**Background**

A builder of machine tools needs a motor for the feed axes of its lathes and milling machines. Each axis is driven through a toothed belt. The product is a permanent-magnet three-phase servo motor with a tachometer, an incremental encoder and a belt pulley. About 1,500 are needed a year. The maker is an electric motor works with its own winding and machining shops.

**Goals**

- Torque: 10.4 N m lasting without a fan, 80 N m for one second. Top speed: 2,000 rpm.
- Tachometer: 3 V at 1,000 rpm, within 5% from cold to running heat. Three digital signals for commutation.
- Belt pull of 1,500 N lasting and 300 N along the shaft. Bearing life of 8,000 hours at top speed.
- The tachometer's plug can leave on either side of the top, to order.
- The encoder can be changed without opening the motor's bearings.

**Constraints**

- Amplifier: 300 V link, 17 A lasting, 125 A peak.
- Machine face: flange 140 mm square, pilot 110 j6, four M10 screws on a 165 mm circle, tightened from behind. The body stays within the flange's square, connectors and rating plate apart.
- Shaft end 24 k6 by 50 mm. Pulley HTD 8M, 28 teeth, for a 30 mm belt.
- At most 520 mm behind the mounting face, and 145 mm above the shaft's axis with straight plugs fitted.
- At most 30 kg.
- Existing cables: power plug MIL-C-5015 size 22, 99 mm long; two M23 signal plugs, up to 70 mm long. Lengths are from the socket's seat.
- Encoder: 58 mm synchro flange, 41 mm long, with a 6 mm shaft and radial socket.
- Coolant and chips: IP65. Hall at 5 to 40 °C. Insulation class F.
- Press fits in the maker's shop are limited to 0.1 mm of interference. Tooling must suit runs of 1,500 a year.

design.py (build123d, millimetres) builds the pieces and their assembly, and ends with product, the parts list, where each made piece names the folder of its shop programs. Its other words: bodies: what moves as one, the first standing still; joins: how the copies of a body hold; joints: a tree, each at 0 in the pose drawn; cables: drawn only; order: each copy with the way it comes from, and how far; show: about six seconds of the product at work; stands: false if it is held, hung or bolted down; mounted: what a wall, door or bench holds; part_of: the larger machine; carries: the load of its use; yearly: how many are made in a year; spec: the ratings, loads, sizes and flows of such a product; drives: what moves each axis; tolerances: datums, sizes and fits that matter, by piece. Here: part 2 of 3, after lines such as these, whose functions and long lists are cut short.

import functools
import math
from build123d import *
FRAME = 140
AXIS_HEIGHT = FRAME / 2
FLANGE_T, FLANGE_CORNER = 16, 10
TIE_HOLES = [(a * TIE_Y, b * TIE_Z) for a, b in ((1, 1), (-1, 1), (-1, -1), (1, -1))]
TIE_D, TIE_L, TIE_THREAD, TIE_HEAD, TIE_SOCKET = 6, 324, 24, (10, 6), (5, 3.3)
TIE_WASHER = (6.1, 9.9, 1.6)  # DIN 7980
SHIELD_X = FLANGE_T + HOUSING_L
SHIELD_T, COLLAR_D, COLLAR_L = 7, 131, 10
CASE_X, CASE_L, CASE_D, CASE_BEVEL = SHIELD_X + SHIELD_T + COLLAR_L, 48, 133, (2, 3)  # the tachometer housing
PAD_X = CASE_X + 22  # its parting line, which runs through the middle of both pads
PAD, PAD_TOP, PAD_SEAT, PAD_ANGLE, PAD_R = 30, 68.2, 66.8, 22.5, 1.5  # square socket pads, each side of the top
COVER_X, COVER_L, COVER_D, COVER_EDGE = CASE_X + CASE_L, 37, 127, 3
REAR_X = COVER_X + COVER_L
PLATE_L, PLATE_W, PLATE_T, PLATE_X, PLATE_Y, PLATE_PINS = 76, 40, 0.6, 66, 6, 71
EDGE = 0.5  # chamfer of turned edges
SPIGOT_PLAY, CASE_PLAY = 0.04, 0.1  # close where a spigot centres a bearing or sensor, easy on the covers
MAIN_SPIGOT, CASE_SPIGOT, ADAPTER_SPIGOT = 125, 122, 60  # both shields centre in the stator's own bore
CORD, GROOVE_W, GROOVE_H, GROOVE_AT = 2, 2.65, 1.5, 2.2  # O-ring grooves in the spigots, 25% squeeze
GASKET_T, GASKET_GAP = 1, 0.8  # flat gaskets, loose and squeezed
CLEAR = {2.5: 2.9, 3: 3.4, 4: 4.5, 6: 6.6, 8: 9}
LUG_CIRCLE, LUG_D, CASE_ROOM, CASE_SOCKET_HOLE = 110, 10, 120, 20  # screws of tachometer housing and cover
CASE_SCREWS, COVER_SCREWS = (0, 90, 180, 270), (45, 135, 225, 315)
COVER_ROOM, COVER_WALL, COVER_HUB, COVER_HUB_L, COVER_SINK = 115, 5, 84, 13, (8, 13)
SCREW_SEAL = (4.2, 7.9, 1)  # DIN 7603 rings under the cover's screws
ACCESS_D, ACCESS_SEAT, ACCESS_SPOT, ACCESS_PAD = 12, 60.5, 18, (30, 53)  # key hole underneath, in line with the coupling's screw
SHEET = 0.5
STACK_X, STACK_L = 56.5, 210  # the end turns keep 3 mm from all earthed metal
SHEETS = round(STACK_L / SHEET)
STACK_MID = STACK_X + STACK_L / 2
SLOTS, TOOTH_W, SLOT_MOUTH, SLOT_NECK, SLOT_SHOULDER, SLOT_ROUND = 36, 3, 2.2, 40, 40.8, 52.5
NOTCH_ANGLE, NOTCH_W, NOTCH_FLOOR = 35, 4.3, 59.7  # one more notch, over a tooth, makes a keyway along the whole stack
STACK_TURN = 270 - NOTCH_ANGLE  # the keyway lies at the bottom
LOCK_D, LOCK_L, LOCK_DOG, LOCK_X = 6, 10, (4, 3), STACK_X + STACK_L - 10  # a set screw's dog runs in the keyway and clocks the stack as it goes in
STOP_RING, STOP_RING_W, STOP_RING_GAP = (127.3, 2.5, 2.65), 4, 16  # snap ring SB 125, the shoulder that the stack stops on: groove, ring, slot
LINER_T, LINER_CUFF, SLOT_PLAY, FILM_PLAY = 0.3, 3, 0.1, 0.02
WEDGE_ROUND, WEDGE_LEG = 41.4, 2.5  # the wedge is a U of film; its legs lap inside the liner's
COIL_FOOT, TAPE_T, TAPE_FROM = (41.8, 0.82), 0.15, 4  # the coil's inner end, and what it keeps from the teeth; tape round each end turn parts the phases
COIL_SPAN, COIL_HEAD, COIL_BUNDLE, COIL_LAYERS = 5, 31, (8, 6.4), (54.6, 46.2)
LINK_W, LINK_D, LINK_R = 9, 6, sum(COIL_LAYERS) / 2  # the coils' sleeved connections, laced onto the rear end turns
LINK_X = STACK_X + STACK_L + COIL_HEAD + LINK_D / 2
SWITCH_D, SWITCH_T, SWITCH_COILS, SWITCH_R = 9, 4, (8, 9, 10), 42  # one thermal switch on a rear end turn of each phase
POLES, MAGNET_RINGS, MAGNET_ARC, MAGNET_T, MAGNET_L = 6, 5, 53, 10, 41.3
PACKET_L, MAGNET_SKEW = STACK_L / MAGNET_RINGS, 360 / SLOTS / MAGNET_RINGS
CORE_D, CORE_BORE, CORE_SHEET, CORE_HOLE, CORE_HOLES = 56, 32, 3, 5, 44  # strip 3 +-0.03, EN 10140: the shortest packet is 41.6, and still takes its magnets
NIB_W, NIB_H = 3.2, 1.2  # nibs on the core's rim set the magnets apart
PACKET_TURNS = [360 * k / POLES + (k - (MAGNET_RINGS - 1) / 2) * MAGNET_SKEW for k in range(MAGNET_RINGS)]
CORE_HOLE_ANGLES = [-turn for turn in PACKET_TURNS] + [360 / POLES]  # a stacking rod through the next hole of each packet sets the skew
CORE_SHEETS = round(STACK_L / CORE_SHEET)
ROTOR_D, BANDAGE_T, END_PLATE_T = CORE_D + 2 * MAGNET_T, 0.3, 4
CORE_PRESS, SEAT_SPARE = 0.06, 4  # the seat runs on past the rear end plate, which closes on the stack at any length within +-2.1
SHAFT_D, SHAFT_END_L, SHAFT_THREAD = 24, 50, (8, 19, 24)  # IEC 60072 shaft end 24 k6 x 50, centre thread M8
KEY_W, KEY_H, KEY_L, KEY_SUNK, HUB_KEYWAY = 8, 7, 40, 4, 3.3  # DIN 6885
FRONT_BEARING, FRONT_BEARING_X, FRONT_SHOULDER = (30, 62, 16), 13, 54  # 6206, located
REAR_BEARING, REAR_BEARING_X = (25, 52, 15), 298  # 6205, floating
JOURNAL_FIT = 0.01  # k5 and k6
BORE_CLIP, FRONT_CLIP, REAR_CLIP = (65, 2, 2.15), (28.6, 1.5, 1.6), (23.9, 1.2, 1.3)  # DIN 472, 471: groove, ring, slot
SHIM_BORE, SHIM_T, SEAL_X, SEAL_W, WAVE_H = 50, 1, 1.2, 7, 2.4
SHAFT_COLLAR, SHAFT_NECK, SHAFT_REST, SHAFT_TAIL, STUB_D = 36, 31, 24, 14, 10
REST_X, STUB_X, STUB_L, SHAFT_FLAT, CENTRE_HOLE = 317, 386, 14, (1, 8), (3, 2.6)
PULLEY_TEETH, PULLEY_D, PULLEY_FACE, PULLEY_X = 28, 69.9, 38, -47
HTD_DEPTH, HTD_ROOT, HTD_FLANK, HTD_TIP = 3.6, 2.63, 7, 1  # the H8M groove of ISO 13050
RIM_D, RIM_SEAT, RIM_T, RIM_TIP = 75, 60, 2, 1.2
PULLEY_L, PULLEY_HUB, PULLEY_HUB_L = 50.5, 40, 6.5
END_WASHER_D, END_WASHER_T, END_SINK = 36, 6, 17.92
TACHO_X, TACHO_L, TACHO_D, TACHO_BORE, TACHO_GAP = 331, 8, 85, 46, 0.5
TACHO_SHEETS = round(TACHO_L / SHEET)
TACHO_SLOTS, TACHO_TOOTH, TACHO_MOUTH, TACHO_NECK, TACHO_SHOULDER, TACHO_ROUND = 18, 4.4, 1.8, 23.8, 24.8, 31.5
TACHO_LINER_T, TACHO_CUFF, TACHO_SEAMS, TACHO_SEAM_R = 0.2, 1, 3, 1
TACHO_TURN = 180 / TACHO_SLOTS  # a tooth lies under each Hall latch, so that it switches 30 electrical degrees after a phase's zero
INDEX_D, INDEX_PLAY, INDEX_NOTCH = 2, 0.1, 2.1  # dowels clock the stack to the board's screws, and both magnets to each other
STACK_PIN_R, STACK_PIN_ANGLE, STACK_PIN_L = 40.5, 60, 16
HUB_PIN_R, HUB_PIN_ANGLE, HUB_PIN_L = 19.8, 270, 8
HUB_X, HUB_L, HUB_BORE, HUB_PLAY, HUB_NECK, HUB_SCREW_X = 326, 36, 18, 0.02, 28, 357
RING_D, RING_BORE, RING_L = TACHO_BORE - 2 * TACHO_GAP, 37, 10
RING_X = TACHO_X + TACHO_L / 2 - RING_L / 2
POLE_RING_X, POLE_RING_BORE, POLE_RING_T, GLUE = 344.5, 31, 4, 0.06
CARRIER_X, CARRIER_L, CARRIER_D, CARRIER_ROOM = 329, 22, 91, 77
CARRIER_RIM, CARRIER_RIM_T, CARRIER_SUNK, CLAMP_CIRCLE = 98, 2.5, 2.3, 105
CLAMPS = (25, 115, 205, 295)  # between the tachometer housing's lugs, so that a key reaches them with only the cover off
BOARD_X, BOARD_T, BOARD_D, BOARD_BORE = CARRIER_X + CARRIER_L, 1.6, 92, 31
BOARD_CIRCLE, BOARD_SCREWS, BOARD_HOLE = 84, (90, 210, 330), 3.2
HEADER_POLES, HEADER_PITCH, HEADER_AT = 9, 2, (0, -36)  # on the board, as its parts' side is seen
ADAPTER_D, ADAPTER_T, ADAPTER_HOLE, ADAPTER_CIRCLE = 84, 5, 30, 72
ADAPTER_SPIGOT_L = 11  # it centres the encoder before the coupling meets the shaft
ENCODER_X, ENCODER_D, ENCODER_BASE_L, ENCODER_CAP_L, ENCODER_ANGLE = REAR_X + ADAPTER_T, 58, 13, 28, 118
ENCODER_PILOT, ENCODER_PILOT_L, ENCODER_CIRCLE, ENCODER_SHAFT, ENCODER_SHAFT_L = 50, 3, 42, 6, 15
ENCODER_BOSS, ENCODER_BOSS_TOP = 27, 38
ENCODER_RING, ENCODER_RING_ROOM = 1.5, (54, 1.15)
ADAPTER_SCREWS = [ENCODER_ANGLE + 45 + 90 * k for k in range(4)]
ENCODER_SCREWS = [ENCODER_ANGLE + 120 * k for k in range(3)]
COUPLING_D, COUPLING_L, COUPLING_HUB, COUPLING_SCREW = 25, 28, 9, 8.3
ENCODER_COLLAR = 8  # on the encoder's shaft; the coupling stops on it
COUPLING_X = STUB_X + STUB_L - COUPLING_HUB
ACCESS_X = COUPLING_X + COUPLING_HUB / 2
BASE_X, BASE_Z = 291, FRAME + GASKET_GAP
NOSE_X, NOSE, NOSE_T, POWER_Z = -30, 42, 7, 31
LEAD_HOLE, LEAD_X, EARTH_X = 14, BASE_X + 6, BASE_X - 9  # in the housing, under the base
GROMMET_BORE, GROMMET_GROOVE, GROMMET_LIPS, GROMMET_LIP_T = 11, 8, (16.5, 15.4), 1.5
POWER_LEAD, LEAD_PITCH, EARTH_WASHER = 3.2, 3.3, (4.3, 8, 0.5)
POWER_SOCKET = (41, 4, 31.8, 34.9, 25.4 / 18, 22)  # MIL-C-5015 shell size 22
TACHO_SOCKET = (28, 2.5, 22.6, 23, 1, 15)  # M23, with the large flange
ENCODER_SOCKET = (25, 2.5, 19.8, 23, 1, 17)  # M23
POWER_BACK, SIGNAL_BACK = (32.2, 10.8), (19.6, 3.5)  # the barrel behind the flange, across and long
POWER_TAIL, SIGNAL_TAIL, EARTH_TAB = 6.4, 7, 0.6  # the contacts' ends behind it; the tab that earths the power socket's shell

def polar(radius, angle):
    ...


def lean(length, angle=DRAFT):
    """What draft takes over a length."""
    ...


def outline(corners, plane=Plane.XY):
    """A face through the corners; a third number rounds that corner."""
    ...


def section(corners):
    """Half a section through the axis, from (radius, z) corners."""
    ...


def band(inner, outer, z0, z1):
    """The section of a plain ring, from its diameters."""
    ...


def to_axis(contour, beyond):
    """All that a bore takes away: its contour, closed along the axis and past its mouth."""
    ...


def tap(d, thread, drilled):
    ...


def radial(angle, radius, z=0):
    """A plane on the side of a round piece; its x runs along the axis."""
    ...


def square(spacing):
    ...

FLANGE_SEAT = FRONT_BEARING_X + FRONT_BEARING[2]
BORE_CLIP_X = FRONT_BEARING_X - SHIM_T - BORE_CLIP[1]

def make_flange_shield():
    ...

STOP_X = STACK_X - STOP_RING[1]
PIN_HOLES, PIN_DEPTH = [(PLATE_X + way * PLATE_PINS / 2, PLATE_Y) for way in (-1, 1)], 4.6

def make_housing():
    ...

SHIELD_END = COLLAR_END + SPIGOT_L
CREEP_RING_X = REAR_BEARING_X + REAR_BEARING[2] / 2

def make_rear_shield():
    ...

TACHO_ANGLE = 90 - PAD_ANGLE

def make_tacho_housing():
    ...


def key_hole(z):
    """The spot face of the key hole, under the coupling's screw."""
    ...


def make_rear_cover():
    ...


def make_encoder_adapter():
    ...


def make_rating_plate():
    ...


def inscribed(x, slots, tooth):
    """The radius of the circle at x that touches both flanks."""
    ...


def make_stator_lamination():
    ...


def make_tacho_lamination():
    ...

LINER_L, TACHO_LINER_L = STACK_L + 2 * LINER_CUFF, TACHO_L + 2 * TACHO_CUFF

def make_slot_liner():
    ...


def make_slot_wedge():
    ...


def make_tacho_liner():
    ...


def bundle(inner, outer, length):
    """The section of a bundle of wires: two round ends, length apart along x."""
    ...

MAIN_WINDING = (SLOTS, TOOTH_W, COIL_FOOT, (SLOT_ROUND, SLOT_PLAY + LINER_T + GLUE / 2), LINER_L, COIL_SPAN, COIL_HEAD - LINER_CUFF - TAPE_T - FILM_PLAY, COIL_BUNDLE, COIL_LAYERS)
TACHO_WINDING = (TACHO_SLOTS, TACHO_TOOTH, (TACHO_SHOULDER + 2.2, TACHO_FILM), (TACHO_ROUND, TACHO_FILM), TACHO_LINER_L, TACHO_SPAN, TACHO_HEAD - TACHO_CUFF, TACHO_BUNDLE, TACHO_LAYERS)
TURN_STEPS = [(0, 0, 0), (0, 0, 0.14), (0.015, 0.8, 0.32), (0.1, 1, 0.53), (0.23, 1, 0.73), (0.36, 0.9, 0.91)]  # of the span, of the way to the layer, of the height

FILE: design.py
def end_turn(slots, tooth, first, last, stack, span, head, size, layers, grow=0):
    """The sections of an end turn, which leaves in the outer layer and comes back in the inner one, and the room that it is pressed into."""
    inner, outer = (inscribed(x, slots, tooth) - film + grow for x, film in (first, last))
    side, free = bundle(inner, outer, last[0] - first[0]), bundle(size[1] / 2 + grow, size[1] / 2 + grow, size[0] - size[1])
    middle, sweep, rise = (first[0] + last[0]) / 2, span * 360 / slots, head - 0.4 * size[1]
    way = [(a, middle + out * (layers[0] - middle), z) for a, out, z in TURN_STEPS] + [(0.5, sum(layers) / 2, 1)] + [(1 - a, middle + out * (layers[1] - middle), z) for a, out, z in TURN_STEPS[::-1]]
    points = [Vector(*polar(r, a * sweep), stack / 2 + z * rise) for a, r, z in way]
    sections = []
    for k, point in enumerate(points):
        straight = k < 2 or k > len(points) - 3
        ahead = Vector(0, 0, 1 if k < 2 else -1) if straight else (points[k + 1] - points[k - 1]).normalized()
        out = Vector(point.X, point.Y, 0).normalized()
        sections.append(Plane(point, x_dir=out - ahead * out.dot(ahead), z_dir=ahead).location * (side if straight else free))
    return sections, band(2 * (first[0] - inner - 0.01), 4 * last[0], 0, stack / 2 + head + grow)


def coil(winding):
    """One coil of a chain winding: two sides in their slots, and an end turn at each end."""
    sections, room = end_turn(*winding)
    with BuildPart() as wound:
        loft(sections)
        revolve(room, Axis.Z, mode=Mode.INTERSECT)
        for end in (sections[0], sections[-1]):
            extrude(end, amount=end.center().Z, dir=(0, 0, -1))
        mirror(about=Plane.XY)
    return wound.part


def make_stator_coil():
    return coil(MAIN_WINDING)


def make_tacho_coil():
    return coil(TACHO_WINDING)


@functools.cache
def phase_tape():
    layers = []
    for grow in (FILM_PLAY + TAPE_T, FILM_PLAY):
        sections, room = end_turn(*MAIN_WINDING, grow)
        with BuildPart() as layer:
            loft(sections)
            revolve(room, Axis.Z, mode=Mode.INTERSECT)
            split(bisect_by=Plane.XY.offset(LINER_L / 2 + TAPE_FROM))
        layers.append(layer.part)
    with BuildPart() as tape:
        add(layers[0])
        add(layers[1], mode=Mode.SUBTRACT)
    return tape.part


def make_rear_phase_tape():
    return phase_tape()


def make_front_phase_tape():
    return mirror(phase_tape(), about=Plane.XY)


def make_stop_ring():
    """Seeger SB 125, in its groove."""
    with BuildPart() as snap:
        with BuildSketch():
            Circle(STOP_RING[0] / 2)
            Circle(STOP_RING[0] / 2 - STOP_RING_W, mode=Mode.SUBTRACT)
            Rectangle(STOP_RING_GAP, STOP_RING[0], align=(Align.CENTER, Align.MAX), mode=Mode.SUBTRACT)
        extrude(amount=STOP_RING[1])
    return snap.part


def make_coil_links():
    with BuildPart() as links:
        revolve(section([(LINK_R + a * LINK_W / 2, b * LINK_D / 2, 2) for a, b in square(2)]), Axis.Z)
    return links.part


def make_thermal_switch():
    with BuildPart() as switch:
        Cylinder(SWITCH_D / 2, SWITCH_T, align=(Align.CENTER, Align.CENTER, Align.MIN))
        fillet(switch.edges().filter_by(GeomType.CIRCLE), 0.8)
    return switch.part


# ---- Rotor
CORE_X, CORE_END = STACK_X - END_PLATE_T, STACK_X + STACK_L + END_PLATE_T
SEAT_END = CORE_END + SEAT_SPARE
FRONT_GROOVE = (FRONT_CLIP[0], FRONT_BEARING_X - FRONT_CLIP[2], FRONT_BEARING_X)
REAR_GROOVE = (REAR_CLIP[0], REAR_BEARING_X + REAR_BEARING[2], REAR_BEARING_X + REAR_BEARING[2] + REAR_CLIP[2])
# diameter, from, to, lead-in (radial, along), from the drive end to the collar and from the stub to the collar
SHAFT_FRONT = [(SHAFT_D + JOURNAL_FIT, -SHAFT_END_L, 0, (1, 1)), (FRONT_BEARING[0] + JOURNAL_FIT, 0, FLANGE_SEAT, (0.8, 2.2)), (SHAFT_COLLAR, FLANGE_SEAT, CORE_X, (EDGE, EDGE))]
SHAFT_REAR = [(STUB_D - HUB_PLAY, STUB_X + STUB_L, STUB_X, (EDGE, EDGE)), (SHAFT_TAIL, STUB_X, HUB_X + HUB_L, (EDGE, EDGE)), (HUB_BORE - HUB_PLAY, HUB_X + HUB_L, HUB_X, (EDGE, EDGE)),
              (SHAFT_REST, HUB_X, REST_X, (EDGE, EDGE)), (REAR_BEARING[0] + JOURNAL_FIT, REST_X, REAR_BEARING_X, ((REAR_BEARING[0] + JOURNAL_FIT - SHAFT_REST) / 2, 1)), (SHAFT_NECK, REAR_BEARING_X, SEAT_END, (EDGE, EDGE)),
              (CORE_BORE + CORE_PRESS, SEAT_END, CORE_X, ((CORE_BORE + CORE_PRESS - SHAFT_NECK) / 2, 1))]  # the last is knurled straight


def stepped(steps):
    """The contour of a shaft's steps, each with its lead-in."""
    return [p for d, a, b, (dr, dz) in steps for p in ((d / 2 - dr, a), (d / 2, a + math.copysign(dz, b - a)), (d / 2, b))]


def make_shaft():
    with BuildPart() as shaft:
        revolve(section([(0, -SHAFT_END_L), *stepped(SHAFT_FRONT), *stepped(SHAFT_REAR)[::-1], (CENTRE_HOLE[0] / 2, STUB_X + STUB_L), (0, STUB_X + STUB_L - CENTRE_HOLE[1])]), Axis.Z)
        for floor, z0, z1 in (FRONT_GROOVE, REAR_GROOVE):
            revolve(band(floor, SHAFT_NECK, z0, z1), Axis.Z, mode=Mode.SUBTRACT)
        with Locations(Pos(Z=-SHAFT_END_L) * Rot(X=180)):
            add(tap(*SHAFT_THREAD), mode=Mode.SUBTRACT)
        with BuildSketch(radial(90, SHAFT_D / 2 - KEY_SUNK, -SHAFT_END_L / 2)):
            SlotOverall(KEY_L, KEY_W)
        extrude(amount=KEY_H, mode=Mode.SUBTRACT)
        with BuildSketch(radial(90, HUB_BORE / 2 - SHAFT_FLAT[0], HUB_SCREW_X)):  # flat for the tachometer hub's screw
            Rectangle(SHAFT_FLAT[1], HUB_BORE)
        extrude(amount=2 * SHAFT_FLAT[0], mode=Mode.SUBTRACT)
    return shaft.part


def make_rotor_lamination():
    with BuildPart() as lamination:
        with BuildSketch():
            Circle(CORE_D / 2)
            with PolarLocations(CORE_D / 2, POLES, 180 / POLES):
                RectangleRounded(2 * NIB_H, NIB_W, EDGE)
            Circle(CORE_BORE / 2, mode=Mode.SUBTRACT)
            with Locations(*[polar(CORE_HOLES / 2, angle) for angle in CORE_HOLE_ANGLES]):  # under the poles' middles, where the flux parts
                Circle(CORE_HOLE / 2, mode=Mode.SUBTRACT)
        extrude(amount=CORE_SHEET)
    return lamination.part


def make_rotor_end_plate():
    with BuildPart() as plate:
        revolve(band(CORE_BORE, ROTOR_D, 0, END_PLATE_T), Axis.Z)
        chamfer(plate.edges().filter_by(GeomType.CIRCLE).group_by(SortBy.RADIUS)[0], EDGE)
    return plate.part


def make_rotor_magnet():
    with BuildPart() as magnet:
        revolve(band(CORE_D + GLUE, ROTOR_D, 0, MAGNET_L), Axis.Z, MAGNET_ARC)
    return magnet.part


def ring(inner, outer, length):
    with BuildPart() as plain:
        revolve(band(inner, outer, 0, length), Axis.Z)
    return plain.part


def make_bandage():
    return ring(ROTOR_D, ROTOR_D + 2 * BANDAGE_T, CORE_END - CORE_X)


# ---- Pulley; z = 0 is the face on the shaft's shoulder
PULLEY_FRONT = stepped([(RIM_SEAT, -PULLEY_L, PULLEY_X, (0.3, 1))])
PULLEY_REAR = stepped([(PULLEY_HUB, 0, -PULLEY_HUB_L, (EDGE, EDGE)), (RIM_SEAT, -PULLEY_HUB_L, PULLEY_X + PULLEY_FACE, (0.2, 0.5))])
PULLEY_BORE = [(SHAFT_D / 2 + 0.015 + 1, 0), (SHAFT_D / 2 + 0.015, -1), (SHAFT_D / 2 + 0.015, EDGE - PULLEY_L), (SHAFT_D / 2 + 0.015 + EDGE, -PULLEY_L)]


def pulley_corners():
    """The toothed outline: each groove is a narrow V with a round root, between rounded tips."""
    flank, half = math.radians(HTD_FLANK), math.pi / PULLEY_TEETH
    apex = PULLEY_D / 2 - HTD_DEPTH + HTD_ROOT - HTD_ROOT / math.sin(flank)
    run = (PULLEY_D / 2 - apex * math.cos(half)) / math.cos(flank - half)
    tip = Vector(apex, 0) + Vector(polar(run, HTD_FLANK))
    aside = math.degrees(math.atan2(tip.Y, tip.X))
    groove = ((tip.length, -aside, HTD_TIP), (apex, 0, HTD_ROOT), (tip.length, aside, HTD_TIP))
    return [(*polar(far, 360 * k / PULLEY_TEETH + angle), r) for k in range(PULLEY_TEETH) for far, angle, r in groove]


def make_pulley():
    with BuildPart() as pulley:
        extrude(outline(pulley_corners(), Plane.XY.offset(PULLEY_X)), amount=PULLEY_FACE)
        revolve(section([(0, -PULLEY_L), *PULLEY_FRONT, *PULLEY_REAR[::-1], (0, 0)]), Axis.Z)
        revolve(to_axis(PULLEY_BORE, 1), Axis.Z, mode=Mode.SUBTRACT)
        with BuildSketch():
            Rectangle(SHAFT_D / 2 + HUB_KEYWAY, KEY_W, align=(Align.MIN, Align.CENTER))
        extrude(amount=-PULLEY_L, mode=Mode.SUBTRACT)
    return pulley.part


RIM_CORNERS = [(RIM_SEAT / 2 + EDGE, 0), (PULLEY_D / 2, 0), (RIM_D / 2, RIM_T - RIM_TIP), (RIM_D / 2, RIM_T), (RIM_SEAT / 2, RIM_T), (RIM_SEAT / 2, EDGE)]


def make_pulley_rim():
    """z = 0 is the belt's side, which is bevelled to lead it in."""
    with BuildPart() as rim:
        revolve(section(RIM_CORNERS), Axis.Z)
    return rim.part


def make_end_washer():
    with BuildPart() as washer:
        Cylinder(END_WASHER_D / 2, END_WASHER_T, align=(Align.CENTER, Align.CENTER, Align.MIN))
        chamfer(washer.edges().filter_by(GeomType.CIRCLE).sort_by(Axis.Z)[-1], 2 * EDGE)
        with Locations((0, 0, END_WASHER_T)):
            CounterSinkHole(CLEAR[8] / 2, END_SINK / 2, counter_sink_angle=90)
    return washer.part


# ---- Tachometer hub and carrier; z = 0 is the front face of each
HUB_FRONT = stepped([(RING_BORE - GLUE, 0, RING_X + RING_L - HUB_X, (EDGE, EDGE))])
HUB_REAR = stepped([(HUB_NECK, HUB_L, POLE_RING_X + POLE_RING_T - HUB_X, (EDGE, EDGE)), (POLE_RING_BORE - GLUE, POLE_RING_X + POLE_RING_T - HUB_X, POLE_RING_X - HUB_X, (EDGE, EDGE)),
                    (RING_D - 1, POLE_RING_X - HUB_X, RING_X + RING_L - HUB_X, (0.3, 0.3))])
HUB_INSIDE = [(HUB_BORE / 2 + EDGE, HUB_L), (HUB_BORE / 2, HUB_L - EDGE), (HUB_BORE / 2, EDGE), (HUB_BORE / 2 + EDGE, 0)]


def make_tacho_hub():
    with BuildPart() as hub:
        revolve(section([*HUB_FRONT, *HUB_REAR[::-1], *HUB_INSIDE]), Axis.Z)
        with Locations(radial(90, HUB_NECK / 2, HUB_SCREW_X - HUB_X)):
            Hole(5 / 2, HUB_NECK / 2)  # M5
        with Locations(polar(HUB_PIN_R, HUB_PIN_ANGLE)):
            Hole(INDEX_D / 2)
    return hub.part


def notched_magnet(inner, outer, length, face):
    """A ring that is magnetised with a pole's edge at the notch in one face."""
    with BuildPart() as magnet:
        revolve(band(inner, outer, 0, length), Axis.Z)
        with Locations(Pos(*polar(outer / 2, HUB_PIN_ANGLE), face) * Rot(Z=HUB_PIN_ANGLE)):
            Box(outer, INDEX_D + INDEX_PLAY, 2 * INDEX_NOTCH, mode=Mode.SUBTRACT)
    return magnet.part


CARRIER_RIM_Z = SHIELD_X + SHIELD_END - CARRIER_SUNK - CARRIER_X
CARRIER_FRONT = stepped([(CARRIER_D, 0, CARRIER_RIM_Z, (EDGE, EDGE)), (CARRIER_RIM - SPIGOT_PLAY, CARRIER_RIM_Z, CARRIER_RIM_Z + CARRIER_RIM_T, (0.3, 0.3))])
CARRIER_REAR = stepped([(CARRIER_D, CARRIER_L, CARRIER_RIM_Z + CARRIER_RIM_T, (EDGE, EDGE))])
CARRIER_BORE = [(TACHO_D / 2 + EDGE, 0), (TACHO_D / 2, 1), (TACHO_D / 2, TACHO_X + TACHO_L - CARRIER_X), (CARRIER_ROOM / 2, TACHO_X + TACHO_L - CARRIER_X), (CARRIER_ROOM / 2, CARRIER_L)]
CARRIER_TAP = (3, 7.5, 9.2)


def make_tacho_carrier():
    with BuildPart() as carrier:
        revolve(section([*CARRIER_FRONT, *CARRIER_REAR[::-1], *CARRIER_BORE[::-1]]), Axis.Z)
        with Locations(*[(*polar(BOARD_CIRCLE / 2, a), CARRIER_L) for a in BOARD_SCREWS]):
            add(tap(*CARRIER_TAP), mode=Mode.SUBTRACT)
        with Locations(polar(STACK_PIN_R, STACK_PIN_ANGLE)):
            Hole(INDEX_D / 2)
    return carrier.part


HEADER_PINS = [(HEADER_AT[0] + HEADER_PITCH * (k - (HEADER_POLES - 1) / 2), HEADER_AT[1]) for k in range(HEADER_POLES)]


def make_hall_board():
    with BuildPart() as board:
        with BuildSketch():
            Circle(BOARD_D / 2)
            Circle(BOARD_BORE / 2, mode=Mode.SUBTRACT)
            with Locations(*[polar(BOARD_CIRCLE / 2, a) for a in BOARD_SCREWS]):
                Circle(BOARD_HOLE / 2, mode=Mode.SUBTRACT)
        extrude(amount=BOARD_T)
    return board.part


def make_board_header():
    """JST PH, upright, keyed."""
    length = HEADER_PITCH * (HEADER_POLES + 1) - 0.1
    with BuildPart() as header:
        Box(length, 4.5, 6, align=(Align.CENTER, Align.CENTER, Align.MIN))
        with Locations((0, 0, 1.2)):
            Box(length - 1, 3.5, 5, align=(Align.CENTER, Align.CENTER, Align.MIN), mode=Mode.SUBTRACT)
            Box(length - 5, 3, 5, align=(Align.CENTER, Align.MIN, Align.MIN), mode=Mode.SUBTRACT)
    return header.part


def make_harness_plug():
    length = HEADER_PITCH * (HEADER_POLES + 1) - 0.1
    with BuildPart() as plug:
        Box(length - 1.04, 3.46, 4.8, align=(Align.CENTER, Align.CENTER, Align.MIN))
        Box(length - 5.2, 2.25, 4.8, align=(Align.CENTER, Align.MIN, Align.MIN))  # its key
        with Locations((0, 0, 4.8)):
            Box(length, 4.5, 2, align=(Align.CENTER, Align.CENTER, Align.MIN))
    return plug.part


# ---- Bearings, rings and seals
def bearing_inner(bore, outside, width):
    ball, middle = 0.3 * (outside - bore), (bore + outside) / 4
    with BuildPart() as inner:
        revolve(section([(bore / 2, 0, 1), (middle - 0.32 * ball, 0), (middle - 0.32 * ball, width), (bore / 2, width, 1)]), Axis.Z)
        with Locations((0, 0, width / 2)):
            Torus(middle, ball / 2, mode=Mode.SUBTRACT)
    return inner.part


def bearing_outer(bore, outside, width):
    """The outer ring with its two seals and nine balls."""
    ball, middle = 0.3 * (outside - bore), (bore + outside) / 4
    lip, land = middle - 0.32 * ball + 0.03, middle + 0.32 * ball
    with BuildPart() as outer:
        revolve(section([(outside / 2, 0, 1), (outside / 2, width, 1), (land, width), (land, width - 0.4), (lip, width - 0.4), (lip, width - 1.4), (land, width - 1.4),
                         (land, 1.4), (lip, 1.4), (lip, 0.4), (land, 0.4), (land, 0)]), Axis.Z)
        with Locations((0, 0, width / 2)):
            with PolarLocations(middle, 9):
                Sphere(ball / 2 - 0.03, rotation=(0, 0, 90))
    return outer.part


def make_bore_circlip():
    """DIN 472, 62 x 2."""
    outer, lug, wide, hole, gap = BORE_CLIP[0] / 2, 7.3, 5.5, 2.5, 8.1
    reach, across = outer - lug + hole, gap / 2 + hole
    turn = math.asin(across / reach)
    with BuildPart() as clip:
        with BuildSketch() as flat:
            Circle(outer + wide)
            with Locations((0, -0.2 * wide)):
                Circle(outer - 0.8 * wide, mode=Mode.SUBTRACT)
            with Locations(Rot(Z=math.degrees(turn))):
                with Locations((-gap / 4, -outer)):
                    Rectangle(2 * hole + gap / 2, 2 * lug)
            mirror(about=Plane.YZ)
            Circle(outer, mode=Mode.INTERSECT)
            Rectangle(gap, 2 * outer, align=(Align.CENTER, Align.MAX), mode=Mode.SUBTRACT)
            fillet(flat.vertices(), 0.2 * wide)
            with Locations(*[(side * across, -reach * math.cos(turn)) for side in (-1, 1)]):
                Circle(hole / 2, mode=Mode.SUBTRACT)
        extrude(amount=BORE_CLIP[1])
    return clip.part


def shaft_circlip(groove, thickness, lug, wide):
    """DIN 471."""
    inner, gap, ear, hole = groove / 2, 4.2, 4, 2
    across = (gap + ear) / 2
    with BuildPart() as clip:
        with BuildSketch() as flat:
            with Locations((0, 0.2 * wide)):
                Circle(inner + 0.8 * wide)
            with Locations((-across, -0.6 * inner), (across, -0.6 * inner)):
                Rectangle(ear, inner + lug, align=(Align.CENTER, Align.MAX))
            Circle(inner + lug, mode=Mode.INTERSECT)
            Circle(inner, mode=Mode.SUBTRACT)
            Rectangle(gap, inner + 2 * lug, align=(Align.CENTER, Align.MAX), mode=Mode.SUBTRACT)
            fillet(flat.vertices(), 0.15 * wide)
            down = math.sqrt((inner + lug - hole) ** 2 - across**2)
            with Locations((-across, -down), (across, -down)):
                Circle(hole / 2, mode=Mode.SUBTRACT)
        extrude(amount=thickness)
    return clip.part


def make_wave_washer():
    """Three waves, at its working height."""
    inner, outer, sheet = 43.5, 51.6, 0.6
    wave = (WAVE_H - sheet) / 2
    edges = [Edge.make_spline([(*polar(d / 2, a), wave + wave * math.cos(math.radians(3 * a))) for a in range(0, 360, 10)], periodic=True) for d in (inner, outer)]
    with BuildPart() as washer:
        extrude(Face.make_surface_from_curves(*edges), amount=sheet, dir=(0, 0, 1))
    return washer.part


def make_shaft_seal():
    """DIN 3760 A; z = 0 is the air side."""
    r, h, w = FRONT_BEARING[0] / 2, (FRONT_BEARING[1] - FRONT_BEARING[0]) / 2, SEAL_W
    case = [(0.96, 0), (1, 0.1), (1, 0.9), (0.96, 1), (0.86, 1), (0.84, 0.95), (0.84, 0.28)]
    lip = [(0.3, 0.28), (0.25, 0.42), (0.3, 0.56), (0.3, 0.76), (0.36, 0.8), (0.36, 0.88), (0.3, 0.95), (0.23, 0.95), (0, 0.72), (0.205, 0.28), (0.22, 0)]
    with BuildPart() as seal:
        revolve(section([(r + a * h, b * w) for a, b in case] + [(r + a * w, b * w) for a, b in lip]), Axis.Z)
        with Locations((0, 0, 0.66 * w)):
            Torus(r + 0.34 * w, 0.07 * w)  # the garter spring
    return seal.part


def o_ring(bore, cord):
    with BuildPart() as seal:
        Torus((bore + cord) / 2, cord / 2)
    return seal.part


# ---- Fasteners; the origin is the face that bears, the shank points to -z
def shank(d, length):
    tip = 0.12 * d if d < 6 else 0.1 * d
    return [(0, -length), (d / 2 - tip, -length), (d / 2, tip - length)]


def hex_socket(across, top):
    with BuildSketch(Plane.XY.offset(top)) as socket:
        RegularPolygon(across / 2, 6, major_radius=False)
    return socket.sketch


def cap_screw(d, length):
    """ISO 4762."""
    head, key = {3: (5.5, 2.5), 4: (7, 3)}[d]
    with BuildPart() as screw:
        revolve(section([*shank(d, length), (d / 2, 0), (head / 2, 0), (head / 2, 0.9 * d), (0.45 * head, d), (0, d)]), Axis.Z)
        extrude(hex_socket(key, d), amount=-0.55 * d, mode=Mode.SUBTRACT)
    return screw.part


def make_tie_bolt():
    """Longer than stock screws come; it has the head of ISO 4762 M6, and is tempered to class 8.8."""
    key, deep = TIE_SOCKET
    with BuildPart() as bolt:
        revolve(section([*shank(TIE_D, TIE_L), (TIE_D / 2, 0), (TIE_HEAD[0] / 2, 0), (TIE_HEAD[0] / 2, TIE_HEAD[1] - EDGE), (TIE_HEAD[0] / 2 - EDGE, TIE_HEAD[1]), (0, TIE_HEAD[1])]), Axis.Z)
        extrude(hex_socket(key, TIE_HEAD[1]), amount=-deep, mode=Mode.SUBTRACT)
        revolve(section([(0, TIE_HEAD[1]), (key / 2, TIE_HEAD[1] - deep), (0, TIE_HEAD[1] - deep - lean(key / 2, 20))]), Axis.Z, mode=Mode.SUBTRACT)
    return bolt.part


def pan_screw(d, length):
    """ISO 7045."""
    head, high = {2.5: (5, 2.1), 3: (5.6, 2.4)}[d]
    with BuildPart() as screw:
        revolve(section([*shank(d, length), (d / 2, 0), (head / 2, 0), (head / 2, high, 0.55 * high), (0, high)]), Axis.Z)
        with BuildSketch(Plane.XY.offset(high)):
            Rectangle(d, 0.22 * d, rotation=45)
            Rectangle(d, 0.22 * d, rotation=-45)
        extrude(amount=-0.55 * high, mode=Mode.SUBTRACT)
    return screw.part


def slotted_screw(length):
    """ISO 1207, M3."""
    with BuildPart() as screw:
        revolve(section([*shank(3, length), (1.5, 0), (2.75, 0), (2.65, 2, 0.3), (0, 2)]), Axis.Z)
        with Locations(Pos(Z=2) * Rot(Z=45)):
            Box(6, 0.8, 1.8, mode=Mode.SUBTRACT)
    return screw.part


def dowel(length):
    """ISO 2338."""
    with BuildPart() as pin:
        Cylinder(INDEX_D / 2, length, align=(Align.CENTER, Align.CENTER, Align.MIN))
        chamfer(pin.edges().filter_by(GeomType.CIRCLE), 0.2)
    return pin.part


def make_tie_washer():
    """DIN 7980, pressed flat."""
    bore, outside, thick = TIE_WASHER
    with BuildPart() as washer:
        revolve(band(bore, outside, 0, thick), Axis.Z)
        Box(outside, 0.6, 3 * thick, align=(Align.MIN, Align.CENTER, Align.CENTER), mode=Mode.SUBTRACT)
    return washer.part


def make_shaft_screw():
    """ISO 10642, M8 x 20."""
    with BuildPart() as screw:
        revolve(section([*shank(8, 20), (4, 4 - END_SINK / 2), (END_SINK / 2, 0), (0, 0)]), Axis.Z)
        extrude(hex_socket(5, 0), amount=-3.5, mode=Mode.SUBTRACT)
    return screw.part


def make_set_screw():
    """ISO 4026, M5 x 6."""
    with BuildPart() as screw:
        revolve(section([*shank(5, 6), (2.5, 0), (0, 0)]), Axis.Z)
        extrude(hex_socket(2.5, 0), amount=-2.3, mode=Mode.SUBTRACT)
    return screw.part


def make_lock_screw():
    """ISO 4028, M6 x 10."""
    dog, shoulder = LOCK_DOG[0] / 2, LOCK_DOG[1] - LOCK_L
    with BuildPart() as screw:
        revolve(section([(0, -LOCK_L), (dog, -LOCK_L, 0.3), (dog, shoulder), (LOCK_D / 2, shoulder + EDGE), (LOCK_D / 2, 0), (0, 0)]), Axis.Z)
        extrude(hex_socket(3, 0), amount=-3.5, mode=Mode.SUBTRACT)
    return screw.part


def make_access_plug():
    """DIN 908, M12 x 1.5."""
    with BuildPart() as plug:
        revolve(section([*shank(ACCESS_D, 12), (ACCESS_D / 2, 0), (8.5, 0), (8.5, 2.5), (8, 3), (0, 3)]), Axis.Z)
        extrude(hex_socket(6, 3), amount=-7, mode=Mode.SUBTRACT)
    return plug.part


def make_grooved_pin():
    """ISO 8746, 2 x 4."""
    with BuildPart() as pin:
        with BuildSketch(Plane.XZ):
            with BuildLine():
                TangentArc((0, 1.2), (1.75, 0), tangent=(1, 0))
                Polyline((1.75, 0), (1.04, 0), (1.04, -3.4), (0.75, -4), (0, -4), (0, 1.2))
            make_face()
        revolve(axis=Axis.Z)
    return pin.part


def make_key():
    with BuildPart() as key:
        with BuildSketch():
            SlotOverall(KEY_L, KEY_W)
        extrude(amount=KEY_H)
        chamfer(key.faces().filter_by(Plane.XY).edges(), 0.3)
    return key.part


def make_lead_grommet():
    """z = 0 is the top of the housing."""
    bore, neck, under = GROMMET_BORE / 2, LEAD_HOLE / 2, -GROMMET_GROOVE
    collar, lip = (d / 2 for d in GROMMET_LIPS)
    with BuildPart() as grommet:
        revolve(section([(bore, GROMMET_LIP_T, 0.5), (collar, GROMMET_LIP_T, 0.8), (collar, 0), (neck, 0), (neck, under), (lip, under),
                         (neck - EDGE, under - GROMMET_LIP_T), (bore, under - GROMMET_LIP_T, 0.5)]), Axis.Z)
    return grommet.part


def make_earth_washer():
    """DIN 6798 A; its teeth bite into housing and lug."""
    bore, outside, thick = EARTH_WASHER
    with BuildPart() as washer:
        with BuildSketch():
            Circle(outside / 2)
            Circle(bore / 2, mode=Mode.SUBTRACT)
            with PolarLocations(outside / 2, 11):
                Rectangle(2, 0.3, mode=Mode.SUBTRACT)
        extrude(amount=thick)
    return washer.part


LUG_T, LUG_REACH, LUG_H = 0.8, 7, 11


def make_earth_lug():
    """A ring terminal, bent up at a right angle."""
    with BuildPart() as lug:
        with BuildSketch():
            Circle(8.5 / 2)
            Rectangle(LUG_REACH - 1.2, 3.4, align=(Align.MIN, Align.CENTER))
            Circle(4.3 / 2, mode=Mode.SUBTRACT)
        extrude(amount=LUG_T)
        with Locations((LUG_REACH - 1.6, 0)):
            Box(LUG_T, 3.4, LUG_H - 4, align=(Align.CENTER, Align.CENTER, Align.MIN))
        with Locations((LUG_REACH, 0, LUG_H)):
            Cylinder(2, 5, align=(Align.CENTER, Align.CENTER, Align.MAX))
    return lug.part


# ---- Connectors; z = 0 is the underside of the socket's flange
def socket_shell(socket, back, screw, earth=None):
    flange, thick, spacing, thread, _, length = socket
    with BuildPart() as shell:
        with BuildSketch():
            RectangleRounded(flange, flange, (flange - spacing) / 2 - 1)
            with Locations(*square(spacing)):
                Circle(CLEAR[screw] / 2, mode=Mode.SUBTRACT)
        extrude(amount=thick)
        revolve(band(0, back[0], -back[1], 0), Axis.Z)
        revolve(band(thread - 4, thread - 2, thick, thick + 3), Axis.Z)
        revolve(band(thread - 4, thread, thick + 3, length), Axis.Z)
        Hole(back[0] / 2 - 1.2)
        if earth:  # the tab that joins the shell to the earth contact
            x, y, tail = earth
            with BuildSketch(Plane.XY.offset(-back[1])):
                with Locations((x, y)):
                    Circle(tail / 2 + 0.6)
                    Rectangle(tail, back[0] / 2 - 0.6 + y, align=(Align.CENTER, Align.MAX))
                    Circle(tail / 2, mode=Mode.SUBTRACT)
            extrude(amount=EARTH_TAB)
    return shell.part


def socket_insert(socket, back, tails, length, sunk=0):
    """The insulator, with the end of each contact behind it."""
    with BuildPart() as insert:
        revolve(band(0, back[0] - 2.4, sunk - back[1], socket[1] + 3), Axis.Z)
        with BuildSketch(Plane.XY.offset(sunk - back[1])):
            for x, y, d in tails:
                with Locations((x, y)):
                    Circle(d / 2)
        extrude(amount=-length - sunk)
    return insert.part

def socket_gasket(socket, back, screw):
    flange, _, spacing = socket[:3]
    with BuildPart() as gasket:
        with BuildSketch():
            RectangleRounded(flange, flange, (flange - spacing) / 2 - 1)
            Circle(back[0] / 2 + 0.2, mode=Mode.SUBTRACT)
            with Locations(*square(spacing)):
                Circle(CLEAR[screw] / 2, mode=Mode.SUBTRACT)
        extrude(amount=GASKET_T)
    return gasket.part


def knurl(d, ribs, depth, z):
    """The section of a straight knurl."""
    return outline([polar(d / 2 - depth * (k % 3 == 0), 120 * k / ribs) for k in range(3 * ribs)], Plane.XY.offset(z))


def flats(across, corners, z, turn=0):
    """The section of a hexagon with turned corners."""
    with BuildSketch(Plane.XY.offset(z)) as hexagon:
        RegularPolygon(across / 2, 6, major_radius=False, rotation=turn)
        Circle(corners / 2, mode=Mode.INTERSECT)
    return hexagon.sketch


def plug_nose(socket, neck):
    """The contour that all plugs begin with: the nose in the socket, and the collar that the coupling ring draws onto its rim."""
    _, thick, _, thread, _, length = socket
    return [(0, thick + 3), (thread / 2 - 2.03, thick + 3), (thread / 2 - 2.03, length), (thread / 2 - 0.8, length), (thread / 2 - 0.8, length + 2), (neck / 2, length + 2)]


def ring_inside(socket, neck, start, end):
    thread, length = socket[3], socket[5]
    return [(neck / 2 + 0.1, end), (neck / 2 + 0.1, length + 2), (thread / 2, length + 2), (thread / 2, start)]


POWER_NECK, POWER_RING, POWER_CABLE, POWER_END = 31, (12, 32), 14, 99
TACHO_PLUG_NECK, TACHO_RING, TACHO_CABLE, TACHO_END = 18.5, (7, 19), 11, 67
ENCODER_NECK, ENCODER_PLUG_RING, ENCODER_CABLE, ENCODER_END = 19.5, (6, 34.5), 11, 70
GLAND_L, STUB_OUT, SLEEVE = 15, 3, (25.4, 26.4, 35, 52)


def make_power_plug():
    with BuildPart() as plug:
        revolve(section([*plug_nose(POWER_SOCKET, POWER_NECK), (POWER_NECK / 2, 34), (17.7, 34), (17.7, 74.5), (14, 74.5), (14, 82), (15.5, 82), (15.5, POWER_END, 6),
                         (POWER_CABLE / 2, POWER_END), (POWER_CABLE / 2, POWER_END - GLAND_L), (0, POWER_END - GLAND_L)]), Axis.Z)
        extrude(knurl(38, 72, 0.45, 34.5), amount=14.5)
        extrude(flats(31, 34, 74.5, 20), amount=4)
        extrude(flats(31.2, 33.5, 88, 15), amount=4)
        revolve(band(0, POWER_CABLE, POWER_END - GLAND_L, POWER_END), Axis.Z, mode=Mode.SUBTRACT)
    return plug.part


def make_power_ring():
    start, end = POWER_RING
    with BuildPart() as nut:
        extrude(knurl(42, 84, 0.45, start + 4), amount=10)
        revolve(section([(0, start), (20.4, start, 1), (20.4, end, 1.5), (0, end)]), Axis.Z)
        revolve(to_axis(ring_inside(POWER_SOCKET, POWER_NECK, start, end), end + 1), Axis.Z, mode=Mode.SUBTRACT)
        for angle in (68, 105, 248, 285):  # slots for a locking wire
            with BuildSketch(radial(angle, 18.5, end - 3)):
                SlotOverall(9, 2.4, rotation=90)
            extrude(amount=3, mode=Mode.SUBTRACT)
    return nut.part


def make_tacho_plug():
    with BuildPart() as plug:
        revolve(section([*plug_nose(TACHO_SOCKET, TACHO_PLUG_NECK), (TACHO_PLUG_NECK / 2, 19.5), (12.3, 19.5), (12.3, 39, 1), (9.5, 39), (9.5, 51), (11.2, 51), (11.2, TACHO_END, 3.5),
                         (0, TACHO_END)]), Axis.Z)
        extrude(flats(21, 23, 43), amount=3)
        extrude(flats(22.5, 24, 54), amount=3)
        for angle in (150, 330):  # spanner flats
            with Locations(radial(angle, 11, 23.5)):
                Box(5, 15, 3, align=(Align.CENTER, Align.CENTER, Align.MIN), mode=Mode.SUBTRACT)
        revolve(band(0, TACHO_CABLE, TACHO_END - GLAND_L, TACHO_END), Axis.Z, mode=Mode.SUBTRACT)
    return plug.part


def make_tacho_ring():
    start, end = TACHO_RING
    with BuildPart() as nut:
        extrude(knurl(28.5, 60, 0.4, start + 1), amount=9)
        revolve(section([(0, start), (13.7, start, 0.5), (13.7, end, 1), (0, end)]), Axis.Z)
        revolve(to_axis(ring_inside(TACHO_SOCKET, TACHO_PLUG_NECK, start, end), end + 1), Axis.Z, mode=Mode.SUBTRACT)
    return nut.part


def make_encoder_plug():
    with BuildPart() as plug:
        revolve(section([*plug_nose(ENCODER_SOCKET, ENCODER_NECK), (ENCODER_NECK / 2, SLEEVE[2]), (SLEEVE[0] / 2, SLEEVE[2]), (SLEEVE[0] / 2, 54.5), (12, 54.5), (12, 55.5), (13.2, 55.5),
                         (13.2, ENCODER_END, 3), (0, ENCODER_END)]), Axis.Z)
        for angle in (90, 270):  # spanner flats
            with Locations(radial(angle, 12, ENCODER_END - 5)):
                Box(12, 15, 3, align=(Align.CENTER, Align.CENTER, Align.MIN), mode=Mode.SUBTRACT)
        revolve(band(0, ENCODER_CABLE, ENCODER_END - GLAND_L, ENCODER_END), Axis.Z, mode=Mode.SUBTRACT)
    return plug.part


def make_encoder_ring():
    start, end = ENCODER_PLUG_RING
    with BuildPart() as nut:
        revolve(section([(0, start), (13.2, start, 0.5), (13.2, end, 0.5), (0, end)]), Axis.Z)
        with BuildSketch(Plane.XY.offset(start)):  # flutes
            with PolarLocations(14.3, 16):
                Circle(1.8)
        extrude(amount=end - start, mode=Mode.SUBTRACT)
        revolve(to_axis(ring_inside(ENCODER_SOCKET, ENCODER_NECK, start, end), end + 1), Axis.Z, mode=Mode.SUBTRACT)
    return nut.part


# ---- Encoder and coupling; z = 0 is the encoder's flange face, and its socket lies along +x
ENCODER_SOCKET_Z = ENCODER_BASE_L + ENCODER_CAP_L / 2


def make_encoder_flange():
    r, pilot = ENCODER_D / 2, ENCODER_PILOT / 2 - 0.015
    with BuildPart() as flange:
        revolve(section([(ENCODER_SHAFT / 2 + 0.03, -ENCODER_PILOT_L), (pilot - EDGE, -ENCODER_PILOT_L), (pilot, EDGE - ENCODER_PILOT_L), (pilot, 0), (r, 0), (r, 3), (r - 3, 3), (r - 3, 6), (r, 6),
                         (r, ENCODER_BASE_L - 0.8), (r - 0.8, ENCODER_BASE_L), (r - 2, ENCODER_BASE_L), (r - 2, ENCODER_BASE_L + 2), (ENCODER_SHAFT / 2 + 0.03, ENCODER_BASE_L + 2)]), Axis.Z)
        with Locations(Pos(Z=-ENCODER_PILOT_L) * Rot(X=180)):
            with PolarLocations(ENCODER_CIRCLE / 2, 3):
                Hole(4 / 2, 10)  # M4
    return flange.part


def make_encoder_cap():
    r, end = ENCODER_D / 2, ENCODER_BASE_L + ENCODER_CAP_L
    with BuildPart() as cap:
        revolve(section([(0, ENCODER_BASE_L), (r, ENCODER_BASE_L), (r, end, 1), (0, end)]), Axis.Z)
        with BuildSketch(radial(0, ENCODER_BOSS_TOP, ENCODER_SOCKET_Z)):
            RectangleRounded(ENCODER_BOSS, ENCODER_BOSS, 1)
        extrude(amount=-15)
        revolve(band(0, ENCODER_D - 4, ENCODER_BASE_L, end - 2), Axis.Z, mode=Mode.SUBTRACT)
        with Locations(radial(0, ENCODER_BOSS_TOP, ENCODER_SOCKET_Z)):
            Hole(SIGNAL_BACK[0] / 2, 15)
            with Locations(*square(ENCODER_SOCKET[2])):
                Hole(2.5 / 2, 7.5)  # M2.5
    return cap.part


def make_encoder_shaft():
    """With its graduated disc."""
    r, hub, stop = ENCODER_SHAFT / 2, ENCODER_BASE_L + 2.05, COUPLING_X + COUPLING_L - ENCODER_X
    with BuildPart() as shaft:
        revolve(section([(0, -ENCODER_SHAFT_L), (r - EDGE, -ENCODER_SHAFT_L), (r, EDGE - ENCODER_SHAFT_L), (r, hub), (7, hub), (7, hub + 2), (19, hub + 2), (19, hub + 3), (7, hub + 3), (7, hub + 4), (0, hub + 4)]), Axis.Z)
        revolve(band(0, ENCODER_COLLAR, stop, -ENCODER_PILOT_L - EDGE), Axis.Z)
    return shaft.part


def make_encoder_board():
    """The scanning board on its three posts."""
    with BuildPart() as board:
        with BuildSketch(Plane.XY.offset(ENCODER_BASE_L + 2)):
            with PolarLocations(22.5, 3, 60):
                Circle(2)
        extrude(amount=5)
        revolve(band(16, 50, ENCODER_BASE_L + 7, ENCODER_BASE_L + 8.2), Axis.Z)
    return board.part


def make_coupling():
    """Steel bellows between two slit clamp hubs, each with its screw."""
    r, folds = COUPLING_D / 2, 5
    step = (COUPLING_L - 2 * COUPLING_HUB) / folds
    wave = [p for k in range(folds) for z in [COUPLING_HUB + k * step] for p in ((8.5, z + 0.2 * step), (11.5, z + 0.3 * step), (11.5, z + 0.7 * step), (8.5, z + 0.8 * step))]
    inside = [(x - 0.8, z) for x, z in ((8.5, COUPLING_L - COUPLING_HUB), (8.5, COUPLING_HUB))]
    with BuildPart() as coupling:
        revolve(section([(STUB_D / 2, EDGE), (STUB_D / 2 + EDGE, 0), (r, 0), (r, COUPLING_HUB), (8.5, COUPLING_HUB), *wave, (8.5, COUPLING_L - COUPLING_HUB), (r, COUPLING_L - COUPLING_HUB), (r, COUPLING_L), (ENCODER_SHAFT / 2, COUPLING_L),
                         (ENCODER_SHAFT / 2, COUPLING_L - COUPLING_HUB), *inside, (STUB_D / 2, COUPLING_HUB)]), Axis.Z)
        for z in (COUPLING_HUB / 2, COUPLING_L - COUPLING_HUB / 2):
            with Locations((0, 0, z)):
                Box(r, 1, COUPLING_HUB, align=(Align.MIN, Align.CENTER, Align.CENTER), mode=Mode.SUBTRACT)
            with Locations(Plane((COUPLING_SCREW, -3.5, z), z_dir=(0, -1, 0))):
                Cylinder(3, r, align=(Align.CENTER, Align.CENTER, Align.MIN), mode=Mode.SUBTRACT)
                add(cap_screw(3, 8))
    return coupling.part


# ---- Places
def on_axis(x, turn=0):
    """A round piece at x, its z toward the rear."""
    return Location(Plane((x, 0, AXIS_HEIGHT), x_dir=(0, 1, 0), z_dir=(1, 0, 0))) * Rot(Z=turn)


def facing_front(x):
    return on_axis(x) * Rot(Y=180)


def round_axis(x, circle, angles):
    return [on_axis(x) * Pos(*polar(circle / 2, a)) for a in angles]


def at(place, x=0, y=0, z=0):
    """A point of a placed piece."""
    return [round(v, 3) for v in (place * Pos(x, y, z)).position]


def way(place, x=0, y=0, z=1):
    """A direction of a placed piece."""
    return [round(v, 4) for v in (place * Pos(x, y, z)).position - place.position]


RING_AT = GROOVE_AT + GROOVE_W / 2
BASE = Pos(BASE_X, 0, BASE_Z)
POWER = BASE * Location(Plane((NOSE_X - GASKET_GAP, 0, POWER_Z), x_dir=(0, -1, 0), z_dir=(-1, 0, 0)))
TACHO = on_axis(PAD_X) * radial(TACHO_ANGLE, PAD_SEAT + GASKET_GAP).location
ENCODER = on_axis(ENCODER_X, ENCODER_ANGLE)
ENCODER_OUT = ENCODER * radial(0, ENCODER_BOSS_TOP, ENCODER_SOCKET_Z).location
ACCESS = on_axis(ACCESS_X) * key_hole(0).location
BOARD = facing_front(BOARD_X + BOARD_T)
HEADER = BOARD * Pos(*HEADER_AT) * Rot(Y=180)
EARTH = Pos(EARTH_X, 0, FRAME + EARTH_WASHER[2])
SWITCH_X = STACK_X + STACK_L + LINER_CUFF + TURN_STEPS[4][2] * (COIL_HEAD - LINER_CUFF - 0.4 * COIL_BUNDLE[1])
SWITCH_ANGLES = [STACK_TURN + (2 * k + (1 - TURN_STEPS[4][0]) * COIL_SPAN) * 360 / SLOTS for k in SWITCH_COILS]
SWITCHES = [on_axis(SWITCH_X) * radial(angle, SWITCH_R - SWITCH_T).location for angle in SWITCH_ANGLES]
UNDER_FLANGE = Pos(Z=-(GASKET_T + GASKET_GAP) / 2)

if __name__ == "__main__":
    stator_lamination, tacho_lamination, rotor_lamination = make_stator_lamination(), make_tacho_lamination(), make_rotor_lamination()
    liner, wedge, stator_coil, tacho_coil = make_slot_liner(), make_slot_wedge(), make_stator_coil(), make_tacho_coil()
    front_tape, rear_tape, switch, tacho_liner = make_front_phase_tape(), make_rear_phase_tape(), make_thermal_switch(), make_tacho_liner()
    magnet, end_plate, rim, pin = make_rotor_magnet(), make_rotor_end_plate(), make_pulley_rim(), make_grooved_pin()
    tie_bolt, m4x10, m4x12, m4x20, m4x25, m4x45 = make_tie_bolt(), cap_screw(4, 10), cap_screw(4, 12), cap_screw(4, 20), cap_screw(4, 25), cap_screw(4, 45)
    slotted8, slotted10, tie_washer = slotted_screw(8), slotted_screw(10), make_tie_washer()
    m3x8, m25x8, clamp_washer, screw_seal = pan_screw(3, 8), pan_screw(2.5, 8), ring(4.3, 12, 1), ring(*SCREW_SEAL)
    main_ring, case_ring = o_ring(MAIN_SPIGOT - 2 * GROOVE_H, CORD), o_ring(CASE_SPIGOT - 2 * GROOVE_H, CORD)
    slot_turns = [STACK_TURN + k * 360 / SLOTS for k in range(SLOTS)]
    tacho_turns = [TACHO_TURN + k * 360 / TACHO_SLOTS for k in range(TACHO_SLOTS)]
    clamp_x = CARRIER_X + CARRIER_RIM_Z + CARRIER_RIM_T
    assembly = Compound(children=[
        on_axis(0) * make_flange_shield(),  # Flange shield-1
        on_axis(FLANGE_T) * make_housing(),  # Housing-1
        on_axis(SHIELD_X) * make_rear_shield(),  # Rear shield-1
        *[on_axis(SHIELD_X + SHIELD_T) * Pos(*hole) * tie_washer for hole in TIE_HOLES],  # Tie bolt washer
        *[on_axis(SHIELD_X + SHIELD_T + TIE_WASHER[2]) * Pos(*hole) * tie_bolt for hole in TIE_HOLES],  # Tie bolt
        *[on_axis(x) * main_ring for x in (FLANGE_T + RING_AT, SHIELD_X - RING_AT)],  # Housing O-ring
        Pos(PLATE_X, PLATE_Y, FRAME) * make_rating_plate(),  # Rating plate-1
        *[Pos(x, y, FRAME + PLATE_T) * pin for x, y in PIN_HOLES],  # Grooved pin

        on_axis(STOP_X) * make_stop_ring(),  # Stator stop ring-1
        *[on_axis(STACK_X + k * SHEET, STACK_TURN) * stator_lamination for k in range(SHEETS)],  # Stator lamination
        *[on_axis(STACK_X - LINER_CUFF, a) * Pos(SLOT_ROUND, 0) * liner for a in slot_turns],  # Slot liner
        *[on_axis(STACK_MID, a) * stator_coil for a in slot_turns[::2]],  # Stator coil
        *[on_axis(STACK_X - LINER_CUFF, a) * Pos(WEDGE_ROUND, 0) * Rot(Z=180) * wedge for a in slot_turns],  # Slot wedge
        *[on_axis(STACK_MID, a) * front_tape for a in slot_turns[::2]],  # Front phase tape
        *[on_axis(STACK_MID, a) * rear_tape for a in slot_turns[::2]],  # Rear phase tape
        on_axis(LINK_X) * make_coil_links(),  # Coil links-1
        *[place * switch for place in SWITCHES],  # Thermal switch
        on_axis(LOCK_X) * radial(270, NOTCH_FLOOR + LOCK_L).location * make_lock_screw(),  # Stator set screw with thread lock-1

        on_axis(0) * make_shaft(),  # Shaft-1
        *[on_axis(x) * end_plate for x in (CORE_X, CORE_END - END_PLATE_T)],  # Rotor end plate
        *[on_axis(STACK_X + k * CORE_SHEET, PACKET_TURNS[k * MAGNET_RINGS // CORE_SHEETS]) * rotor_lamination for k in range(CORE_SHEETS)],  # Rotor lamination
        *[on_axis(STACK_X + (k + 0.5) * PACKET_L - MAGNET_L / 2, PACKET_TURNS[k] + 360 * (p - k) / POLES - MAGNET_ARC / 2) * magnet for k in range(MAGNET_RINGS) for p in range(POLES)],  # Rotor magnet
        on_axis(CORE_X) * make_bandage(),  # Rotor bandage-1

        on_axis(FRONT_BEARING_X) * bearing_outer(*FRONT_BEARING),  # Front bearing outer ring-1
        on_axis(FRONT_BEARING_X) * bearing_inner(*FRONT_BEARING),  # Front bearing inner ring-1
        on_axis(FRONT_BEARING_X - SHIM_T) * ring(SHIM_BORE, FRONT_BEARING[1] - 0.1, SHIM_T),  # Shim ring-1
        on_axis(BORE_CLIP_X) * make_bore_circlip(),  # Bore circlip-1
        on_axis(FRONT_BEARING_X - FRONT_CLIP[1]) * shaft_circlip(*FRONT_CLIP[:2], 5, 3.5),  # Front shaft circlip-1
        on_axis(SEAL_X) * make_shaft_seal(),  # Shaft seal-1
        on_axis(REAR_BEARING_X) * bearing_outer(*REAR_BEARING),  # Rear bearing outer ring-1
        on_axis(REAR_BEARING_X) * bearing_inner(*REAR_BEARING),  # Rear bearing inner ring-1
        on_axis(REAR_GROOVE[1]) * shaft_circlip(*REAR_CLIP[:2], 4.4, 3),  # Rear shaft circlip-1
        on_axis(REAR_GROOVE[1]) * make_wave_washer(),  # Wave washer-1
        on_axis(CREEP_RING_X) * o_ring(REAR_BEARING[1], CORD),  # Bearing O-ring-1

        on_axis(0) * radial(90, SHAFT_D / 2 - KEY_SUNK, -SHAFT_END_L / 2).location * make_key(),  # Parallel key-1
        on_axis(0, 90) * make_pulley(),  # Pulley-1
        *[place * rim for place in (facing_front(PULLEY_X), on_axis(PULLEY_X + PULLEY_FACE))],  # Pulley rim
        facing_front(-PULLEY_L) * make_end_washer(),  # End washer-1
        facing_front(-PULLEY_L - END_WASHER_T) * make_shaft_screw(),  # Shaft screw with thread lock-1

        on_axis(HUB_X) * make_tacho_hub(),  # Tacho hub-1
        on_axis(HUB_SCREW_X) * radial(90, HUB_BORE / 2 - SHAFT_FLAT[0] + 6).location * make_set_screw(),  # Hub set screw with thread lock-1
        on_axis((RING_X + RING_L + POLE_RING_X - HUB_PIN_L) / 2) * Pos(*polar(HUB_PIN_R, HUB_PIN_ANGLE)) * dowel(HUB_PIN_L),  # Magnet dowel-1
        on_axis(RING_X) * notched_magnet(RING_BORE, RING_D, RING_L, RING_L),  # Tacho magnet ring-1
        on_axis(POLE_RING_X) * notched_magnet(POLE_RING_BORE, RING_D - 1, POLE_RING_T, 0),  # Position magnet-1
        on_axis(CARRIER_X) * make_tacho_carrier(),  # Tacho carrier-1
        on_axis(BOARD_X - STACK_PIN_L) * Pos(*polar(STACK_PIN_R, STACK_PIN_ANGLE)) * dowel(STACK_PIN_L),  # Stack dowel-1
        *[on_axis(TACHO_X + k * SHEET, TACHO_TURN) * tacho_lamination for k in range(TACHO_SHEETS)],  # Tacho lamination
        *[on_axis(TACHO_X - TACHO_CUFF, a) * Pos(TACHO_ROUND, 0) * tacho_liner for a in tacho_turns],  # Tacho liner
        *[on_axis(TACHO_X + TACHO_L / 2, a) * tacho_coil for a in tacho_turns[::2]],  # Tacho coil
        *[place * clamp_washer for place in round_axis(clamp_x, CLAMP_CIRCLE, CLAMPS)],  # Clamp washer
        *[place * m4x12 for place in round_axis(clamp_x + 1, CLAMP_CIRCLE, CLAMPS)],  # Clamp screw with thread lock
        BOARD * make_hall_board(),  # Hall board-1
        *[place * m3x8 for place in round_axis(BOARD_X + BOARD_T, BOARD_CIRCLE, BOARD_SCREWS)],  # Board screw with thread lock
        HEADER * make_board_header(),  # Board header-1
        HEADER * Pos(Z=1.2) * make_harness_plug(),  # Harness plug-1

        on_axis(PAD_X) * make_tacho_housing(),  # Tacho housing-1
        *[on_axis(x) * case_ring for x in (CASE_X + RING_AT, COVER_X - RING_AT)],  # Tacho housing O-ring
        *[place * m4x25 for place in round_axis(PAD_X, LUG_CIRCLE, CASE_SCREWS)],  # Tacho housing screw
        on_axis(COVER_X) * make_rear_cover(),  # Rear cover-1
        *[place * screw_seal for place in round_axis(REAR_X - COVER_SINK[1], LUG_CIRCLE, COVER_SCREWS)],  # Screw sealing ring
        *[place * m4x45 for place in round_axis(REAR_X - COVER_SINK[1] + SCREW_SEAL[2], LUG_CIRCLE, COVER_SCREWS)],  # Cover screw
        ACCESS * ring(12.2, 16, 1.5),  # Plug sealing ring-1
        ACCESS * Pos(Z=1.5) * make_access_plug(),  # Access plug-1

        on_axis(REAR_X) * make_encoder_adapter(),  # Encoder adapter-1
        on_axis(REAR_X - RING_AT) * o_ring(ADAPTER_SPIGOT - 2 * GROOVE_H, CORD),  # Adapter O-ring-1
        *[place * m4x12 for place in round_axis(ENCODER_X, ADAPTER_CIRCLE, ADAPTER_SCREWS)],  # Adapter screw
        on_axis(ENCODER_X - ENCODER_RING_ROOM[1] / 2) * o_ring(ENCODER_PILOT, ENCODER_RING),  # Encoder O-ring-1
        *[place * Rot(Y=180) * m4x20 for place in round_axis(REAR_X - ADAPTER_SPIGOT_L, ENCODER_CIRCLE, ENCODER_SCREWS)],  # Encoder screw
        on_axis(COUPLING_X) * make_coupling(),  # Bellows coupling-1
        ENCODER * make_encoder_flange(),  # Encoder flange-1
        ENCODER * make_encoder_shaft(),  # Encoder shaft-1
        ENCODER * make_encoder_board(),  # Encoder board-1
        ENCODER * make_encoder_cap(),  # Encoder cap-1
        ENCODER_OUT * socket_shell(ENCODER_SOCKET, SIGNAL_BACK, 2.5),  # Encoder socket-1
